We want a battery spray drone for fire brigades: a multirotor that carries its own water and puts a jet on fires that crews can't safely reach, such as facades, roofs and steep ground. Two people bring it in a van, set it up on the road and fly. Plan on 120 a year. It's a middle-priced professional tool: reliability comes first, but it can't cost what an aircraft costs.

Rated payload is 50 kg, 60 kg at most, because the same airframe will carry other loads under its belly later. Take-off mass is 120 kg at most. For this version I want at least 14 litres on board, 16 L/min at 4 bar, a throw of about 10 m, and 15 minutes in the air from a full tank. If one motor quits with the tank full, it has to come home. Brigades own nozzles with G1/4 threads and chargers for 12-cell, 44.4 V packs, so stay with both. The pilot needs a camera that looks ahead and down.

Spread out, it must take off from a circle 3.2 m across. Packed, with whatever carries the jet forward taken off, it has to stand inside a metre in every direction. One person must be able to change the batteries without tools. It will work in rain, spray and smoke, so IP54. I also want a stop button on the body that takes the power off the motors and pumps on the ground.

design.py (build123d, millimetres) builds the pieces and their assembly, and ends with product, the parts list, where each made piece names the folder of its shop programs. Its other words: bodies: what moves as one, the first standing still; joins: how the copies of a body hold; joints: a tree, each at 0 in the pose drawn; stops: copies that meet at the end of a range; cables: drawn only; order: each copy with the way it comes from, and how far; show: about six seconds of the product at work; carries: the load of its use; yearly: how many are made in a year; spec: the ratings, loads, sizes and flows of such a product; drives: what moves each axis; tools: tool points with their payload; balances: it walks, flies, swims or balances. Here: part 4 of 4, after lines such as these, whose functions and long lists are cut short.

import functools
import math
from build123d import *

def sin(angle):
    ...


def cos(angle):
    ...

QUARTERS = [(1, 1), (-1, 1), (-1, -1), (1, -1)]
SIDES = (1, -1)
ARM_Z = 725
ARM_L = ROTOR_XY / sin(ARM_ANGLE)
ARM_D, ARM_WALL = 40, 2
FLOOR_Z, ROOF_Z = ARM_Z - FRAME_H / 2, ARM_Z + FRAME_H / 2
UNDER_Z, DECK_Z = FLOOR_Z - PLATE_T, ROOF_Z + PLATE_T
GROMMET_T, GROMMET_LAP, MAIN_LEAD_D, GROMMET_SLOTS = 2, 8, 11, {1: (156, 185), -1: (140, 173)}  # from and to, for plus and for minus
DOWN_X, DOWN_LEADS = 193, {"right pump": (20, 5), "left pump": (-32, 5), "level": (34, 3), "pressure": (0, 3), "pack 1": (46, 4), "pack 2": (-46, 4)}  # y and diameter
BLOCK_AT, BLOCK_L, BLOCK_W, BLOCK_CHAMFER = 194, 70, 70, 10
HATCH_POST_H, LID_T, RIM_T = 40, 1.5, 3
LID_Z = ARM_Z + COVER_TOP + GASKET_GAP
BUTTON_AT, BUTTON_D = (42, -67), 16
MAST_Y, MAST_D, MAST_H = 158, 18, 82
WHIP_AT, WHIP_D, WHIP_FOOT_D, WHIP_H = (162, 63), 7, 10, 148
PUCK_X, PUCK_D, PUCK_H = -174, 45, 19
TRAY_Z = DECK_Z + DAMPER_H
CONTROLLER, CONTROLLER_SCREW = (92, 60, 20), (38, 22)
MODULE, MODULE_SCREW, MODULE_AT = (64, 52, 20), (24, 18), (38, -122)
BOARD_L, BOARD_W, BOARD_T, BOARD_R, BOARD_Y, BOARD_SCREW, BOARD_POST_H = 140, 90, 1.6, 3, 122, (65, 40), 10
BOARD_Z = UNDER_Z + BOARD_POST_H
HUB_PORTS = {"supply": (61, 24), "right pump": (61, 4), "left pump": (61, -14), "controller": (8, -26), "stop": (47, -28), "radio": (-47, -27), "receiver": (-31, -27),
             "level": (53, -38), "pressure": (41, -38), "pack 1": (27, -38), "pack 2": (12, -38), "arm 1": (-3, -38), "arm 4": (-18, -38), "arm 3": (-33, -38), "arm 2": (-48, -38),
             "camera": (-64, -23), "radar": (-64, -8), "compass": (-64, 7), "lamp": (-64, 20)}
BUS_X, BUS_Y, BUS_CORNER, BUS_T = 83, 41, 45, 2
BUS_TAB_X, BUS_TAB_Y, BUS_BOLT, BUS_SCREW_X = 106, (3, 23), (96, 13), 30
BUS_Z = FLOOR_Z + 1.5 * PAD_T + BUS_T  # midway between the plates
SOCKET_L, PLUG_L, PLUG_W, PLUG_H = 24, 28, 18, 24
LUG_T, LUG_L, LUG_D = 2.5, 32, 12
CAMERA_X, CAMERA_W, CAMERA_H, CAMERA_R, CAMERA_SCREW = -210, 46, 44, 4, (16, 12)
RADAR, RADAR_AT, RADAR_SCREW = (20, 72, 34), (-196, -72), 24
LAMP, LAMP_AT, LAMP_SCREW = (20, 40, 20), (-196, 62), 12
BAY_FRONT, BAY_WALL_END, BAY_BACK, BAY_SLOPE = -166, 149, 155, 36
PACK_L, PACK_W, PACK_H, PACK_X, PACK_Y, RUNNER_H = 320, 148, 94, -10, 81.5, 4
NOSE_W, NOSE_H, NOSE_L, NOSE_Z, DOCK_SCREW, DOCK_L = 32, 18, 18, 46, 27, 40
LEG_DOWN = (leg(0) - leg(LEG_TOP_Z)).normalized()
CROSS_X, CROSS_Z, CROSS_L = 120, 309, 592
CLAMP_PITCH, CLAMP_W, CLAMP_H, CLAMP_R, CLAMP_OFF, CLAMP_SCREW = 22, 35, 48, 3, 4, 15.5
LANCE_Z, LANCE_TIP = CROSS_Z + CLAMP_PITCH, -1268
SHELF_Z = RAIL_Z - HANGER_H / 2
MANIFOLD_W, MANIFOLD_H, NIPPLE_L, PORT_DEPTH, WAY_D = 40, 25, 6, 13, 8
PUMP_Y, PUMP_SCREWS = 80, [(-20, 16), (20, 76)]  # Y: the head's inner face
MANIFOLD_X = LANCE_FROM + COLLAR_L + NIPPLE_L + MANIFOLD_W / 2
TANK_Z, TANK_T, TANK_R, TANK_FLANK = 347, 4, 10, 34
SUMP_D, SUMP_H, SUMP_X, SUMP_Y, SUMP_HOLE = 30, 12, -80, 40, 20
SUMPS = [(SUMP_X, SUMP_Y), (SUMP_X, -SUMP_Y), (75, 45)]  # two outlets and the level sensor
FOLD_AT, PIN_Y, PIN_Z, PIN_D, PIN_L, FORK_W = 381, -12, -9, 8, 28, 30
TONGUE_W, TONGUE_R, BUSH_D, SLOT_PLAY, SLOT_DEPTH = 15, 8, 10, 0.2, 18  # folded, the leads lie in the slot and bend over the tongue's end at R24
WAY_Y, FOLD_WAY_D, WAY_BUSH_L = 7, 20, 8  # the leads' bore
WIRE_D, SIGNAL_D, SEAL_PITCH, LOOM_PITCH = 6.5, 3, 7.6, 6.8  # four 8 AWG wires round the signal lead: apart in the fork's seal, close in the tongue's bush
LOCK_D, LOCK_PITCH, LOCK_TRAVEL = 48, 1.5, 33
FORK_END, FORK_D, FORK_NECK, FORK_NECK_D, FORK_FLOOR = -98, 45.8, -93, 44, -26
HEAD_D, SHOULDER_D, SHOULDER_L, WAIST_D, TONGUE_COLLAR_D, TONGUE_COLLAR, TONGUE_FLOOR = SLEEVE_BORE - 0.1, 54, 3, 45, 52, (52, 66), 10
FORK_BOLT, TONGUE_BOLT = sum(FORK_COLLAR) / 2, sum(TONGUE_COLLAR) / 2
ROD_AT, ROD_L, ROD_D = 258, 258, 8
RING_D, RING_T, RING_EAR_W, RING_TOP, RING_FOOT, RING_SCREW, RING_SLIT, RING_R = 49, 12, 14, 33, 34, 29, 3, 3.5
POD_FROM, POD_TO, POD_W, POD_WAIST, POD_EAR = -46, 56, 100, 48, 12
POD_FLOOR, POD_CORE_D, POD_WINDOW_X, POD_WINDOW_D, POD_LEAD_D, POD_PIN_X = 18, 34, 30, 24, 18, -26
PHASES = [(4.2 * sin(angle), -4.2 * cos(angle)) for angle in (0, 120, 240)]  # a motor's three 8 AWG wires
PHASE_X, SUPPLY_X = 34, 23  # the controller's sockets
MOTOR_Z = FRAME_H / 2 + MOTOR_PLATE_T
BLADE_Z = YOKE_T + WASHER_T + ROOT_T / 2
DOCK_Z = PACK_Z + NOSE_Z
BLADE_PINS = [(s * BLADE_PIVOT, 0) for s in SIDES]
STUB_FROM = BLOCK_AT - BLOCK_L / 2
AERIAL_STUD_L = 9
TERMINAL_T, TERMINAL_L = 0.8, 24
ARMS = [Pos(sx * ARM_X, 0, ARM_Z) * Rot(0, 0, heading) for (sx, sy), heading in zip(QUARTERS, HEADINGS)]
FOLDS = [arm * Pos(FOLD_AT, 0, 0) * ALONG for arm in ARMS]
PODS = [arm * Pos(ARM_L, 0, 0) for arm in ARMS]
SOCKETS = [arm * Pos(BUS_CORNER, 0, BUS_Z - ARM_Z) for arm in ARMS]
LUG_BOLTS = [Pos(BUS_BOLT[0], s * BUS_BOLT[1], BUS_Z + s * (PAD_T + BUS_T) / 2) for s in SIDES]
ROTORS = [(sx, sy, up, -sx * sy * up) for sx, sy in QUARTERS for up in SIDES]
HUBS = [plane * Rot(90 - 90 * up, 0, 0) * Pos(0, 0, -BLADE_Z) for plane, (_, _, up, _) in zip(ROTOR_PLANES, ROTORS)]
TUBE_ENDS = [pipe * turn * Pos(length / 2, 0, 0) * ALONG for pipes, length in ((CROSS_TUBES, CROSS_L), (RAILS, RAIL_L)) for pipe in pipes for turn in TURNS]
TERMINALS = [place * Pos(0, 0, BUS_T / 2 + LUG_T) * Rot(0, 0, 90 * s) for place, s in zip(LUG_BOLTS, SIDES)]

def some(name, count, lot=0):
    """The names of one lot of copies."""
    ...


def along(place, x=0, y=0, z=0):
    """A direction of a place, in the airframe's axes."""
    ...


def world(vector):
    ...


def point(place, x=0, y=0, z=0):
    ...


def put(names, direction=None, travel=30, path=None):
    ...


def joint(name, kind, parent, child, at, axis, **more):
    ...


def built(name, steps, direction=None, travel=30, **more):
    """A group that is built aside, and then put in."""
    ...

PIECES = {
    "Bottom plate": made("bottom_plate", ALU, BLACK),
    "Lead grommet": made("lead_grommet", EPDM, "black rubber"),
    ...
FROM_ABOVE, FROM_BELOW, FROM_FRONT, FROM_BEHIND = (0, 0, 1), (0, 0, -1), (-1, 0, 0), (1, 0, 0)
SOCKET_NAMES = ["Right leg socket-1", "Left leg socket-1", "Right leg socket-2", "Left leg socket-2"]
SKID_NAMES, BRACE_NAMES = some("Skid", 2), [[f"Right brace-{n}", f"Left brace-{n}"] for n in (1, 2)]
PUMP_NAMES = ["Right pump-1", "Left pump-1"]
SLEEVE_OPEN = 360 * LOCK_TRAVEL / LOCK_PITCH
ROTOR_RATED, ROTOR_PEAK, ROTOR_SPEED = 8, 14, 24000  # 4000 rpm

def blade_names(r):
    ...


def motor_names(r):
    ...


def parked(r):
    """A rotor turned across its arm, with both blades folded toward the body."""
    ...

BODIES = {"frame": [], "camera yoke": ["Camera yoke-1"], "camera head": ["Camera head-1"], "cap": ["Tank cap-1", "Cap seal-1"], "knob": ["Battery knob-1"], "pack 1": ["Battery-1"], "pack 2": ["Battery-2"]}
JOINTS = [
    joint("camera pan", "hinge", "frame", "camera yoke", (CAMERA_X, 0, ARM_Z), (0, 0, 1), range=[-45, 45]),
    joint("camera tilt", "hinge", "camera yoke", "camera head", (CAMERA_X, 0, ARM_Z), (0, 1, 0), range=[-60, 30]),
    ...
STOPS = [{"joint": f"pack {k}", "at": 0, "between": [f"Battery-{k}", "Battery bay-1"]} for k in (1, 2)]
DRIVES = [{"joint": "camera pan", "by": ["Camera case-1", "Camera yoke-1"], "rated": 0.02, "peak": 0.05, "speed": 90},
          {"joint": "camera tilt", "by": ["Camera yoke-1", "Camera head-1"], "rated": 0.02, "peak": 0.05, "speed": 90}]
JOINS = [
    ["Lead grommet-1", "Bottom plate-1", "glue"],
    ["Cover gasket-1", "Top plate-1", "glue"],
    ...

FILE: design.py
for k, (sx, sy) in enumerate(QUARTERS):
    n, fold = k + 1, FOLDS[k]
    BODIES[f"sleeve {n}"] = [f"Lock sleeve-{n}"]
    BODIES[f"arm {n}"] = [name for piece, count in (("Fold tongue", 1), ("Sleeve ring", 1), ("Fold bush", 1), ("Fold cable bush", 1), ("Tongue bolt", 2), ("Arm tube", 1), ("Pod block", 1), ("Pod screw", 1), ("Speed controller", 2), ("Speed controller screw", 4),
                                                    ("Motor plate", 2), ("Motor cable bush", 2), ("Motor screw", 8), ("Pod bolt", 4), ("Pod nut", 4), ("Pod end plate", 1), ("End plate screw", 2), ("Motor base", 2), ("Motor stator", 2), ("Motor bearing", 4))
                          for name in some(piece, count, k)]
    JOINTS += [joint(f"sleeve {n}", "screw", "frame", f"sleeve {n}", fold.position, along(fold, z=-1), pitch=LOCK_PITCH, range=[0, SLEEVE_OPEN]),
               joint(f"fold {n}", "hinge", "frame", f"arm {n}", (fold * Pos(0, PIN_Y, PIN_Z)).position, along(fold, x=1), range=[0, 90],
                     after={f"sleeve {n}": SLEEVE_OPEN, **parked(2 * k + 1)}, holds_by=[f"Lock sleeve-{n}", f"Fold tongue-{n}"])]
    STOPS += [{"joint": f"sleeve {n}", "at": 0, "between": [f"Lock sleeve-{n}", f"Fold tongue-{n}"]}, {"joint": f"sleeve {n}", "at": SLEEVE_OPEN, "between": [f"Lock sleeve-{n}", f"Sleeve stop-{n}"]},
              *[{"joint": f"fold {n}", "at": angle, "between": [f"Fold tongue-{n}", f"Fold fork-{n}"]} for angle in (0, 90)]]
    JOINS += [[f"Root tube-{n}", f"Arm block-{n}", "clamp"], [f"Root tube-{n}", f"Aerial clamp-{n}", "clamp"], [f"Root tube-{n}", f"Fold fork-{n}", "glue"], [f"Fold pin-{n}", f"Fold fork-{n}", "press"],
              [f"Fold bush-{n}", f"Fold tongue-{n}", "press"], [f"Arm tube-{n}", f"Fold tongue-{n}", "glue"], [f"Arm tube-{n}", f"Pod block-{n}", "clamp"],
              [f"Fold seal-{n}", f"Fold fork-{n}", "glue"], [f"Fold cable bush-{n}", f"Fold tongue-{n}", "glue"],
              [f"Arm socket-{n}", "Bus plate-1", "solder"], [f"Arm socket-{n}", "Bus plate-2", "solder"], [f"Rail peg-{n}", SKID_NAMES[k // 2], "weld"],
              [f"Arm plug-{n}", f"Arm socket-{n}", "press"],  # plugged and latched
              [f"Foot insert-{n}", f"Tank foot-{n}", "press"],  # knurled, and melted in
              *[[name, f"Arm block-{n}", "press"] for name in some("Block pin", 4, k)], *[[name, f"Arm block-{n}", "glue"] for name in [*some("Beam seal", 2, k), f"Slit seal-{n}"]],
              *[[clamp, f"Cross tube-{1 if sx > 0 else 2}", "clamp"] for clamp in (f"Cross clamp-{n}", f"Tube clamp-{n}")], *[[clamp, f"Rail-{k // 2 + 1}", "clamp"] for clamp in (f"Cross clamp-{n}", f"Tube clamp-{n + 4}")]]
for r, hub in enumerate(HUBS):
    n = r + 1
    BODIES[f"rotor {n}"] = [name for piece, count in (("Motor bell", 1), ("Propeller yoke", 1), ("Propeller cap", 1), ("Hub screw", 4), ("Blade pin", 2), ("Blade nut washer", 2), ("Blade nut", 2), ("Blade washer", 4), ("Blade shim", 2), ("Blade spring", 4))
                            for name in some(piece, count, r)]
    JOINTS.append(joint(f"rotor {n}", "hinge", f"arm {r // 2 + 1}", f"rotor {n}", hub.position, (0, 0, 1)))
    JOINS.append([f"Motor cable bush-{n}", f"Motor plate-{n}", "press"])
    DRIVES.append({"joint": f"rotor {n}", "by": [f"Motor stator-{n}", f"Motor bell-{n}"], "rated": ROTOR_RATED, "peak": ROTOR_PEAK, "speed": ROTOR_SPEED})
    for b, (name, pin) in enumerate(zip(blade_names(r), BLADE_PINS), 2 * r + 1):
        BODIES[f"blade {b}"] = [name, f"Blade bush-{b}"]
        JOINTS.append(joint(f"blade {b}", "hinge", f"rotor {n}", f"blade {b}", (hub * Pos(*pin, BLADE_Z)).position, (0, 0, 1), range=[-90, 90], holds_by=[f"Blade washer-{2 * b}", name]))
        STOPS += [{"joint": f"blade {b}", "at": angle, "between": [name, f"Propeller yoke-{n}"]} for angle in (-90, 90)]


def skid_steps(side):
    """A skid with its pegs, bosses and sockets."""
    steps = [put(SKID_NAMES[side]), *[put(name, way) for name, way in zip(some("Brace boss", 2, side), (FROM_BEHIND, FROM_FRONT))]]
    for k in (2 * side, 2 * side + 1):
        (sx, sy), n = QUARTERS[k], k + 1
        steps += [put(f"Rail peg-{n}", (-sx, 0, 0), 45), put(SOCKET_NAMES[k], (-sx * LEG_DOWN.X, -sy * LEG_DOWN.Y, -LEG_DOWN.Z), 40), put(f"Leg bolt-{n}", (0, sy, 0), 40)]
    return steps


def block_steps(k):
    """An arm block with its pins and seals."""
    side, pins, seals = along(ARMS[k], y=1), some("Block pin", 4, k), some("Beam seal", 2, k)
    return [put(f"Arm block-{k + 1}"), put(pins[:2], FROM_BELOW), put(pins[2:], FROM_ABOVE), put(f"Slit seal-{k + 1}", side), *[put(name, side * s) for name, s in zip(seals, SIDES)]]


def cross_steps(sx):
    """A cross tube with its clamps and plugs."""
    n, lance_clamp = (1, 6) if sx > 0 else (2, 5)
    steps = [put(f"Cross tube-{n}"), put(f"Cross clamp-{lance_clamp}", (0, 1, 0), CROSS_L / 2 + CLAMP_W)]
    for plug, sy in zip(some("End plug", 2, n - 1), SIDES):
        k = QUARTERS.index((sx, sy)) + 1
        steps += [put(f"Tube clamp-{k}", (0, sy, 0), 230), put(f"Cross clamp-{k}", (0, sy, 0), 130), put(plug, (0, sy, 0), 35)]
    return steps


def arm_steps(k):
    """An arm from its root tube to its motors. Its loom is threaded from the root, bullet plugs first."""
    n, out, side = k + 1, along(ARMS[k], x=1), along(ARMS[k], y=1)
    steps = [put(f"Fold tongue-{n}"), {**put(f"Sleeve ring-{n}"), "in_place": "opened"}, put(f"Fold bush-{n}", side), put(f"Fold cable bush-{n}", out, 70), put(f"Fold fork-{n}", -out), put(f"Fold seal-{n}", -out, 85),
             put(f"Fold pin-{n}", side), put(f"Lock sleeve-{n}", -out, 115), put(f"Sleeve stop-{n}", -out),
             put(f"Root tube-{n}", -out, 80), put(f"Arm tube-{n}", out, 65), put([f"Fork bolt-{n}", f"Tongue bolt-{2 * n - 1}"], FROM_ABOVE, 65), put([f"Fork nut-{n}", f"Tongue bolt-{2 * n}"], FROM_BELOW),
             put(f"Aerial clamp-{n}", -out, 110), put(f"Aerial clamp screw-{n}", side), put(f"Rod aerial-{n}", FROM_BELOW, 15), put(f"Pod block-{n}", out, 70), put(f"Pod screw-{n}", FROM_ABOVE, 55)]
    for r, s in zip((2 * k, 2 * k + 1), SIDES):
        steps += [put(f"Speed controller-{r + 1}", side * s), put(some("Speed controller screw", 2, r), side * s, 40),
                  *built(f"motor {r + 1}", [put(f"Motor plate-{r + 1}"), put(f"Motor cable bush-{r + 1}", (0, 0, s)), put(motor_names(r), (0, 0, s)), put(some("Motor screw", 4, r), (0, 0, -s))], (0, 0, s))]
    return steps + [put(some("Pod bolt", 4, k), FROM_ABOVE, 70), put(some("Pod nut", 4, k), FROM_BELOW), put(f"Pod end plate-{n}", out), put(some("End plate screw", 2, k), out)]


def propeller_steps(r):
    out, washers, springs = Vector(0, 0, ROTORS[r][2]), some("Blade washer", 4, r), some("Blade spring", 4, r)
    steps = [put(f"Propeller yoke-{r + 1}"), put(washers[::2], out), *[put(list(pair), out) for pair in zip(blade_names(r), some("Blade bush", 2, r))], put(washers[1::2], out),
             put(some("Blade shim", 2, r), out), put(springs[:2], out), put(springs[2:], out), put(f"Propeller cap-{r + 1}", out), put(some("Blade pin", 2, r), out, 40),
             put(some("Blade nut washer", 2, r), -out), put(some("Blade nut", 2, r), -out)]
    return [*built(f"propeller {r + 1}", steps, out), put(some("Hub screw", 4, r), out, 40)]


def both_sides(name, count, direction=1, travel=30):
    """One lot from +y, the other from -y."""
    return [put(some(name, count, lot), (0, s * direction, 0), travel) for lot, s in enumerate(SIDES)]


ORDER = [
    put("Bottom plate-1"), put(some("Board post", 4), FROM_BELOW), put("Lead grommet-1", FROM_BELOW),
    put(["Radar-1", "Headlamp-1"], FROM_BELOW), put(some("Sensor screw", 4), FROM_ABOVE),
    put(["Camera case-1", "Camera yoke-1", "Camera head-1"], FROM_ABOVE), put(some("Camera screw", 2), FROM_BELOW), put("Camera seal-1", FROM_ABOVE, 50),
    put(["Radio-1", "Satellite receiver-1"], FROM_ABOVE), put(some("Module screw", 4), FROM_BELOW),
    put("Hub board-1", FROM_ABOVE), put(some("Board screw", 4), FROM_ABOVE),
    *built("bus", [put("Bus plate-2"), put("Bus pad-2", FROM_ABOVE), put("Bus plate-1", FROM_ABOVE), *[put(f"Arm socket-{k + 1}", along(arm, x=1)) for k, arm in enumerate(ARMS)],
                   put(["Lug-1", "Lug-3"], FROM_ABOVE), put(["Lug-2", "Lug-4"], FROM_BELOW), put(["Fused terminal-1", "Ring terminal-1"], FROM_ABOVE),
                   put(some("Lug washer", 2), FROM_ABOVE), put(some("Lug bolt", 2), FROM_ABOVE), put(some("Lug spring washer", 2), FROM_BELOW), put(some("Lug nut", 2), FROM_BELOW),
                   put("Bus pad-1", FROM_BELOW), put("Bus pad-3", FROM_ABOVE)], FROM_ABOVE, 50),
    *[put(some(name, 2), FROM_ABOVE, 60) for name in ("Bus sleeve", "Bus washer", "Bus spring washer", "Bus bolt")], put(some("Bus nut", 2), FROM_BELOW),
    put(["Front beam-1", "Rear beam-1", *some("Side beam", 2)], FROM_ABOVE, 55), put(some("Beam screw", 8), FROM_BELOW),
    *[step for k, arm in enumerate(ARMS) for step in (*built(f"block {k + 1}", block_steps(k), FROM_ABOVE, 55), *built(f"arm {k + 1}", arm_steps(k), along(arm, x=1), 80), put(f"Arm plug-{k + 1}", along(arm, x=1), 20))],
    *built("deck", [put("Top plate-1"), put(some("Cover post", 4), FROM_BELOW), put([*some("Hatch post", 4), *some("Damper", 4), *some("Satellite mast", 2), *some("Whip aerial", 2), "Compass-1"], FROM_ABOVE),
                    put([*some("Hatch post screw", 4), *some("Damper screw", 4), *some("Aerial nut", 4), "Compass nut-1"], FROM_BELOW),
                    put([*some("Mast sleeve", 2), *some("Whip sleeve", 2), "Compass sleeve-1"], FROM_ABOVE, 155)], FROM_ABOVE),
    put([*some("Deck screw", 14), *some("Block bolt", 20)], FROM_ABOVE, 70), put(some("Block nut", 20), FROM_BELOW),
    *built("avionics", [put("Avionics tray-1"), put("Flight controller-1", FROM_ABOVE), put(some("Controller screw", 4), FROM_BELOW)], FROM_ABOVE), put(some("Tray screw", 4), FROM_ABOVE),
    put("Cover gasket-1", FROM_ABOVE, 160), put("Cover-1", FROM_ABOVE, 180), put(some("Cover screw", 4), FROM_ABOVE), put("Hatch gasket-1", FROM_ABOVE), put(some("Hatch spacer", 4), FROM_ABOVE),
    *built("hatch", [put("Hatch lid-1"), put("Stop button-1", FROM_ABOVE), put("Stop button nut-1", FROM_BELOW)], FROM_ABOVE), put("Hatch rim-1", FROM_ABOVE), put(some("Hatch screw", 4), FROM_ABOVE),
    *built("bay", [put("Battery bay-1"), *both_sides("Bay strap", 2), *both_sides("Clinch stud", 2, -1), *both_sides("Pack keeper", 1, -1), *both_sides("Keeper screw", 3),
                   put(some("Battery dock", 2), FROM_BEHIND), put(some("Dock screw", 4), FROM_FRONT), put(["Knob post-1", "Pack guide-1"], FROM_ABOVE),
                   put([*some("Post screw", 2), *some("Guide screw", 3)], FROM_BELOW)], FROM_BELOW),
    put(some("Bay screw", 6), FROM_BELOW), *[put(name, (0, s, 0)) for name, s in zip(BRACE_NAMES, SIDES)], *both_sides("Stud nut", 2),
    *[step for side, s in enumerate(SIDES) for step in built(f"skid {side + 1}", skid_steps(side), (0, s, 0), 60)], put(some("Socket screw", 8), FROM_BELOW),
    put(some("Brace bolt", 4)[::2], FROM_FRONT, 50), put(some("Brace nut", 4)[::2], FROM_BEHIND),
    put(some("Brace bolt", 4)[1::2], FROM_BEHIND, 50), put(some("Brace nut", 4)[1::2], FROM_FRONT),
    *built("rails", [put(some("Rail", 2)), put(["Tube clamp-5", "Tube clamp-8"], FROM_BEHIND, 140), put(["Tube clamp-6", "Tube clamp-7"], FROM_FRONT, 140),
                     *[step for k, s in enumerate(SIDES, 1) for step in built(f"cross {k}", cross_steps(s), (s, 0, 0), 50)], put(some("Clamp screw", 4), FROM_ABOVE, 50),
                     *[put(name, along(end, z=1), 35) for name, end in zip(some("Tube plug", 4), TUBE_ENDS[4:])]], path=[(0, 0, 35), (0, 700, 0)]),
    put(some("Peg screw", 4), FROM_ABOVE, 40),
    *built("tank", [put("Tank-1"), put("Filler neck-1", FROM_ABOVE), put([*some("Tank foot", 4), *some("Sump", 3)], FROM_BELOW), put(some("Foot insert", 4), FROM_BELOW), put("Breather-1", FROM_ABOVE)],
           path=[(0, 0, 1), (-480, 0, 0)]),
    put(some("Tank screw", 4), FROM_BELOW, 40), put([*some("Outlet elbow", 2), "Level sensor-1"], FROM_BELOW, 40),
    *built("pumps", [put("Pump shelf-1"), put(PUMP_NAMES, FROM_ABOVE), put(some("Pump screw", 4), FROM_BELOW)], FROM_BELOW, 100),
    put(some("Shelf bolt", 4), FROM_BELOW, 45), put(some("Shelf nut", 4), FROM_ABOVE),
    *built("lance", [put("Lance-1"), put("Lance end-2", FROM_BEHIND), put("Lance end-1", FROM_FRONT), put("Nozzle seal-1", FROM_FRONT), put("Nozzle-1", FROM_FRONT)], FROM_FRONT, 450),
    put(some("Clamp screw", 2, 2), FROM_BELOW, 50),
    *built("manifold", [put("Manifold-1"), put("Lance nipple-1", FROM_FRONT), *both_sides("Check valve", 1), put("Pressure sensor-1", FROM_BEHIND)], FROM_BEHIND),
    {**put([*some("Suction hose", 2), *some("Delivery hose", 2)]), "in_place": "threaded"},
    *built("cap", [put("Tank cap-1"), put("Cap seal-1", FROM_BELOW)], FROM_ABOVE, 22),
    *[step for r in range(len(ROTORS)) for step in propeller_steps(r)],
    put(some("Battery", 2), FROM_FRONT, PACK_L + NOSE_L + 60), put(["Knob stud-1", "Battery knob-1"], FROM_FRONT),
]


def lead(d, finish, *runs):
    """A cable through runs of (body, place, points); it passes each point in the mean direction of its neighbours."""
    stops = [(body, Vector(point(place, *spot))) for body, place, spots in runs for spot in spots]
    legs = [(b - a).normalized() for (_, a), (_, b) in zip(stops, stops[1:])]
    return {"d": d, "finish": finish, "through": [[body, list(at), list((before + after).normalized())] for (body, at), before, after in zip(stops, [legs[0], *legs], [*legs, legs[-1]])]}


def arm_lead(k, d, finish, beside, corner, tail):
    """From the arm's plug through the root tube, the fold and the arm's tube, in a braided sleeve from the fork's seal on. It passes the bolts at beside, and has its corner of the loom in the fold.
    Three turns in the arm's tube hold 70 of slack; folding takes 32, and the sleeved loom, anchored in the seal and led by the fork's cheeks, pushes it back.
    Plus leaves the plug above. The controller on the -y side lies upside down, so its pair makes half a turn before the root tube."""
    angle, (sealed, close) = math.degrees(math.atan2(beside[1], beside[0])), [[pitch / 2 * c for c in corner] for pitch in (SEAL_PITCH, LOOM_PITCH)]
    slack = [(FOLD_AT + TONGUE_BOLT + 35 + 30 * j, 13.5 * cos(angle + 90 * j), 13.5 * sin(angle + 90 * j)) for j in range(13)]
    half_turn = [(STUB_FROM - back, beside[0] + sealed[1] * sin(turn), (BUS_Z - ARM_Z) * (1 - turn / 180) - sealed[1] * cos(turn)) for back, turn in ((42, 50), (26, 100), (10, 150))]
    root = [(BUS_CORNER + SOCKET_L + PLUG_L, close[0], BUS_Z - ARM_Z + corner[0] * close[1]), *(half_turn if corner[0] < 0 else [(STUB_FROM - 20, *beside)]),
            *[(x, *beside) for x in (STUB_FROM + 10, FOLD_AT + FORK_BOLT)], *[(FOLD_AT + z, sealed[0], WAY_Y + sealed[1]) for z in (FORK_FLOOR - 8, FORK_FLOOR, -SLOT_DEPTH)]]
    outer = [*[(FOLD_AT + z, close[0], WAY_Y + close[1]) for z in (TONGUE_FLOOR, TONGUE_FLOOR + 8)], (FOLD_AT + TONGUE_BOLT, *beside), *slack, (ARM_L + POD_PIN_X, *beside)]
    return lead(d, finish, ("frame", ARMS[k], root), (f"arm {k + 1}", ARMS[k], outer), (f"arm {k + 1}", PODS[k], tail))


def supply_tail(s, t):
    """From the arm's tube round to a controller's socket."""
    r = POD_WAIST / 2 - LOOM_PITCH / 2
    return [(SUPPLY_X - r + r * sin(angle), s * (POD_WAIST / 2 - r * cos(angle)), t * LOOM_PITCH / 2) for angle in (0, 30, 60, 90)]


def phase_lead(k, s, x, y):
    """From a controller's socket round to its motor's windings."""
    half, r = POD_WAIST / 2, POD_WAIST / 2 - y
    bend = [(PHASE_X + (POD_WINDOW_X - PHASE_X) * angle / 90 + x, s * (half - r * sin(angle)), s * (half - r * cos(angle))) for angle in (0, 30, 60, 90)]
    return lead(WIRE_D, DARK, (f"arm {k + 1}", PODS[k], [*bend, (POD_WINDOW_X + x, s * y, s * (MOTOR_Z + 12))]))


def hub_lead(port, d, finish, *spots):
    """From a plug on the hub board, up to the loom under the top plate, and on."""
    x, y = HUB_PORTS[port]
    return lead(d, finish, ("frame", HERE, [(x, BOARD_Y + y, BOARD_Z + BOARD_T + 4), (x, BOARD_Y + y, LOOM_Z - 16), *spots]))


def through_the_floor(port, finish, *spots):
    """Through the grommet in the bottom plate."""
    y, d = DOWN_LEADS[port]
    return hub_lead(port, d, finish, (112, 62, LOOM_Z), (172, 0.4 * y + 30, LOOM_Z + 3), (DOWN_X, y, FLOOR_Z + 16), (DOWN_X, y, UNDER_Z), *spots)


def down_the_back(port, finish, *spots):
    """Down behind the bay and the tank."""
    y = DOWN_LEADS[port][0]
    return through_the_floor(port, finish, (DOWN_X, y, DOCK_Z), (DOWN_X - 6, y, TANK_Z + 60), *spots)


def under_the_tank(port):
    """Forward between the tank and the manifold, and over the rear cross tube."""
    y = DOWN_LEADS[port][0]
    return (CROSS_X + 44, y, TANK_Z + 20), (CROSS_X + 26, y, LANCE_Z + 5), (CROSS_X - 10, y, LANCE_Z)


RED, DARK, SLEEVED = "red rubber", "black rubber", "dark grey plastic"
HERE, PUMP_PORTS, DOCK_PORTS = Pos(), {1: "right pump", -1: "left pump"}, {1: "pack 1", -1: "pack 2"}
LOOM_Z = ROOF_Z - 11
MODULE_TOP = FLOOR_Z + MODULE[2]
STUD_Z = DECK_Z - AERIAL_STUD_L
# Rails:
#   44.4 V (50.4 V full), 500 A at the greatest take-off mass and 1100 A briefly: two packs in parallel, each with its fuse and main switch; docks, 50 mm2 leads, lugs, bus plates.
#     A pack's poles are dead until its button switches it on.
#   44.4 V 7 A to the hub board: from the lug bolts, with a 15 A fuse in the plus terminal. On the board each pump has a 5 A fuse, and each converter a 3 A fuse and a diode.
#   12 V 2.5 A: hub board U1, for camera, radar, radio and headlamp, which take 1.75 A.
#   5 V A and 5 V B, 2.5 A each: hub board U2 and U3; either feeds the flight controller, B also receiver, compass and liquid sensors.
# Drivers and inputs:
#   Each motor: its speed controller on the pod (120 A, 150 A peak), by three 8 AWG wires. Two 8 AWG wires reach the controller from the arm's plug. No brakes, encoders or fans.
#   Throttles: straight from the flight controller, by the arm's signal lead and a link between the pod's two controllers; their telemetry comes back the same way.
#   Packs: each reports volts, amperes, charge and temperature over CAN, by its dock's data lead. A divider on the hub board gives the flight controller the bus voltage too.
#   Camera pan and tilt: the camera's own drivers and angle sensors, by its 12 V and CAN lead; a video lead goes to the radio.
#   Pumps: their own drivers, by a fused 44.4 V lead with a speed signal. Level and pressure sensors: analogue inputs of the flight controller, through the hub board; it reads the flow from the pressure.
#   Stop button: pressed, its two contacts ground the packs' shut-off inputs, and both main switches take the power off motors and pumps. A broken lead stops nothing in flight.
#     A resistor across each contact holds the idle line at 3/4 of its open voltage, so the flight controller sees a break by either end and refuses to start the motors.
#     While the rotors turn, the pilot stops them from the handset, and can switch the packs off over CAN.
# On the hub board each pin-out has a plug of its own series or pin count, so no lead fits a socket with another voltage.
# Only the arms' and the packs' plugs are drawn; the other leads end in the latching plugs of the hub board and of the bought units, and are tied into looms
CABLES = []
for k, (sx, sy) in enumerate(QUARTERS):
    for s in SIDES:
        CABLES += [arm_lead(k, WIRE_D, finish, (7.5 * s, 6.5 * t), (s, t), supply_tail(s, t)) for t, finish in ((s, RED), (-s, DARK))]
        CABLES += [phase_lead(k, s, x, y) for x, y in PHASES]
    CABLES += [arm_lead(k, SIGNAL_D, SLEEVED, (14, 0), (0, 0), [(0, 12, -7), (POD_FLOOR - 2, 9, -9), (SUPPLY_X + 1, 15, -8), (SUPPLY_X + 1, POD_WAIST / 2, -8)]),
               lead(2.5, SLEEVED, (f"arm {k + 1}", PODS[k], [(SUPPLY_X + 0.5, s * POD_WAIST / 2, 8) for s in SIDES]))]
    socket_top = (SOCKETS[k] * Pos(SOCKET_L / 2, 0, PLUG_H / 2)).position
    CABLES.append(hub_lead(f"arm {k + 1}", 3, SLEEVED, (sx * 62, 64, LOOM_Z + 3), *([(sx * 64, -20, LOOM_Z + 4)] if sy < 0 else []), socket_top + Vector(-3 * sx, 0, 7), socket_top))
    CABLES.append(lead(2, DARK, ("frame", ARMS[k], [(ROD_AT, 0, 9 - RING_FOOT), (ROD_AT, 0, -ARM_D / 2 + ARM_WALL), (ROD_AT - 10, 0, -13), (BLOCK_AT + 20, 5, -14), (BLOCK_AT - 10, 5, -14), (STUB_FROM - 8, 4, -14), (STUB_FROM - 30, 0, -16)]),
                       ("frame", HERE, [*([(sx * 136, 0, LOOM_Z + 3)] if sy > 0 else []), (sx * 100, -82, MODULE_TOP + 14), (MODULE_AT[0] + 8 * k - 12, MODULE_AT[1] + 16, MODULE_TOP + 10), (MODULE_AT[0] + 8 * k - 12, MODULE_AT[1] + 8, MODULE_TOP)])))
for place, eye, pole, finish in zip(LUG_BOLTS, TERMINALS, SIDES, (RED, DARK)):
    for s in SIDES:
        lug = (place * Pos(LUG_L, 0, s * (BUS_T / 2 + LUG_D / 2))).position
        r, x, side = 41 + 0.6 * (lug.Z - BUS_Z), BAY_BACK + 21 + 7 * pole, s * pole
        bend = [lug + Vector(r * sin(angle), 0, r * (cos(angle) - 1)) for angle in (0, 30, 60, 90)]
        end = Vector(x, side * (PACK_Y - DOCK_SCREW - 7), DOCK_Z + 6 * s)
        CABLES.append(lead(MAIN_LEAD_D, finish, ("frame", HERE, [*bend, (x, lug.Y + 0.2 * (end.Y - lug.Y), end.Z + 22), end - Vector(0, 8 * side, -1), end])))
    tail = (eye * Pos(TERMINAL_L, 0, 3)).position
    loop = [(BUS_BOLT[0] + 8, 50, LOOM_Z + 1)] if pole > 0 else [(116, 20, LOOM_Z + 5), (118, -30, LOOM_Z + 2), (102, -50, LOOM_Z - 1), tail + Vector(0, -6, 6)]
    CABLES.append(hub_lead("supply", 3, finish, (HUB_PORTS["supply"][0] + 20, 120 + 3 * pole, LOOM_Z), (106 + 2 * pole, 66, LOOM_Z + 2), *loop, tail))
for s in SIDES:
    x, y = -MODULE_AT[0] + 10 * s, MODULE_AT[1]
    CABLES += [lead(3, DARK, ("frame", HERE, [(0, s * MAST_Y, STUD_Z), (-6, s * (MAST_Y - 8), STUD_Z - 10), *([(-70, 70, LOOM_Z), (-112, 0, LOOM_Z + 2), (-64, -84, LOOM_Z)] if s > 0 else []), (x, y + 8 * s, MODULE_TOP + 10), (x, y, MODULE_TOP)])),
               lead(2, DARK, ("frame", HERE, [(WHIP_AT[0], s * WHIP_AT[1], STUD_Z), (WHIP_AT[0] - 6, s * WHIP_AT[1] - 6, STUD_Z - 6), (116, -70, LOOM_Z), (MODULE_AT[0] + 26, y + 6 * s, MODULE_TOP + 10), (MODULE_AT[0] + 20, y + 6 * s, MODULE_TOP)])),
               through_the_floor(DOCK_PORTS[s], SLEEVED, (DOWN_X, DOWN_LEADS[DOCK_PORTS[s]][0], UNDER_Z - 16), (DOWN_X - 8, s * (PACK_Y - 14), DOCK_Z + 36), (DOWN_X - 10, s * (PACK_Y - 10), DOCK_Z + NOSE_H / 2 + 7)),
               down_the_back(PUMP_PORTS[s], DARK, *under_the_tank(PUMP_PORTS[s]), (66, 42 * s - 14, LANCE_Z - 8), (52, s * (PUMP_Y + 44), LANCE_Z - 20), (27, s * (PUMP_Y + 64), SHELF_Z + 31))]
CABLES += [
    hub_lead("controller", 7, SLEEVED, (8, 92, TRAY_Z - 10), (8, 66, TRAY_Z + 12), (8, CONTROLLER[1] / 2, TRAY_Z + 12)),
    hub_lead("stop", 3, RED, (44, 66, ROOF_Z - 2), (44, -44, ROOF_Z), (*BUTTON_AT, LID_Z - 32), (*BUTTON_AT, LID_Z + LID_T - 22)),
    hub_lead("radio", 4, SLEEVED, (-30, 66, ROOF_Z - 3), (8, -60, ROOF_Z - 3), (MODULE_AT[0] - 22, MODULE_AT[1] + 8, MODULE_TOP + 14), (MODULE_AT[0] - 22, MODULE_AT[1], MODULE_TOP)),
    hub_lead("receiver", 4, SLEEVED, (-20, 66, ROOF_Z - 3), (-12, -60, ROOF_Z - 3), (22 - MODULE_AT[0], MODULE_AT[1] + 8, MODULE_TOP + 14), (22 - MODULE_AT[0], MODULE_AT[1], MODULE_TOP)),
    hub_lead("camera", 4, SLEEVED, (-90, 84, LOOM_Z), (-150, 20, ARM_Z), (CAMERA_X + 38, 10, ARM_Z), (CAMERA_X + 23, 10, ARM_Z)),
    hub_lead("compass", 3, SLEEVED, (-90, 100, LOOM_Z), (PUCK_X + 16, 14, STUD_Z - 12), (PUCK_X, 0, STUD_Z - 7), (PUCK_X, 0, STUD_Z)),
    hub_lead("radar", 4, SLEEVED, (-90, 92, LOOM_Z), (-150, -30, ARM_Z + 6), (*RADAR_AT, FLOOR_Z + 14), (*RADAR_AT, UNDER_Z)),
    hub_lead("lamp", 3, DARK, (-90, 108, LOOM_Z), (-160, 62, ARM_Z + 6), (*LAMP_AT, FLOOR_Z + 12), (*LAMP_AT, UNDER_Z)),
    down_the_back("level", SLEEVED, *under_the_tank("level"), (SUMPS[2][0] + 20, SUMPS[2][1], CROSS_Z - 4), (*SUMPS[2], CROSS_Z - 6), (*SUMPS[2], TANK_Z - SUMP_H - 22)),
    down_the_back("pressure", SLEEVED, (MANIFOLD_X + 60, 0, LANCE_Z + 26), (MANIFOLD_X + 58, 0, LANCE_Z + 3), (MANIFOLD_X + MANIFOLD_W / 2 + 22, 0, LANCE_Z)),
    lead(3, DARK, ("frame", HERE, [(CAMERA_X + 23, -10, ARM_Z), (CAMERA_X + 38, -10, ARM_Z), (-96, -84, LOOM_Z), (MODULE_AT[0] - 14, MODULE_AT[1] - 12, MODULE_TOP + 12), (MODULE_AT[0] - 8, MODULE_AT[1] - 14, MODULE_TOP)])),
]

SPIN = {f"rotor {r + 1}": 1440 * hand for r, (_, _, _, hand) in enumerate(ROTORS)}
PARK = {name: angle for r in range(len(ROTORS)) for name, angle in parked(r).items()}

product = {
    "name": "Coaxial X8 firefighting spray drone",
    "yearly": 120,
    "pieces": PIECES,
    "bodies": BODIES,
    "joins": JOINS,
    "joints": JOINTS,
    "stops": STOPS,
    "drives": DRIVES,
    "tools": [{"on": "Cross tube-1", "at": world((0, 0, CROSS_Z)), "payload_kg": 50}],  # the rated payload lies on both cross tubes, and this tank is 16 kg of it
    "balances": True,  # it flies
    "carries": [{"on": ["Cross tube-1", "Cross tube-2"], "newtons": 590}],  # the greatest payload, 60 kg
    "cables": CABLES,
    "order": ORDER,
    "show": [{"move": {**SPIN, "camera pan": 40, "camera tilt": -45}, "seconds": 2.5, "steady": True},
             {"move": {**{name: angle + SPIN.get(name, 0) for name, angle in PARK.items()}, **{f"sleeve {n}": SLEEVE_OPEN for n in range(1, 5)}, "camera pan": 0, "camera tilt": 0}, "seconds": 1.5},
             {"move": {f"fold {n}": 90 for n in range(1, 5)}, "seconds": 1.5}],
    "spec": {"grams": 56000,
             "ip": 54,
             "volts": 44.4, "mates": [["Lance end-1", "G1/4"]],
             "flows": [{"of": "water", "bar": 4, "in": world((SUMP_X, s * SUMP_Y, TANK_Z + 10)), "out": world((LANCE_TIP + 2, 0, LANCE_Z)), "bore": 3} for s in SIDES]},
}
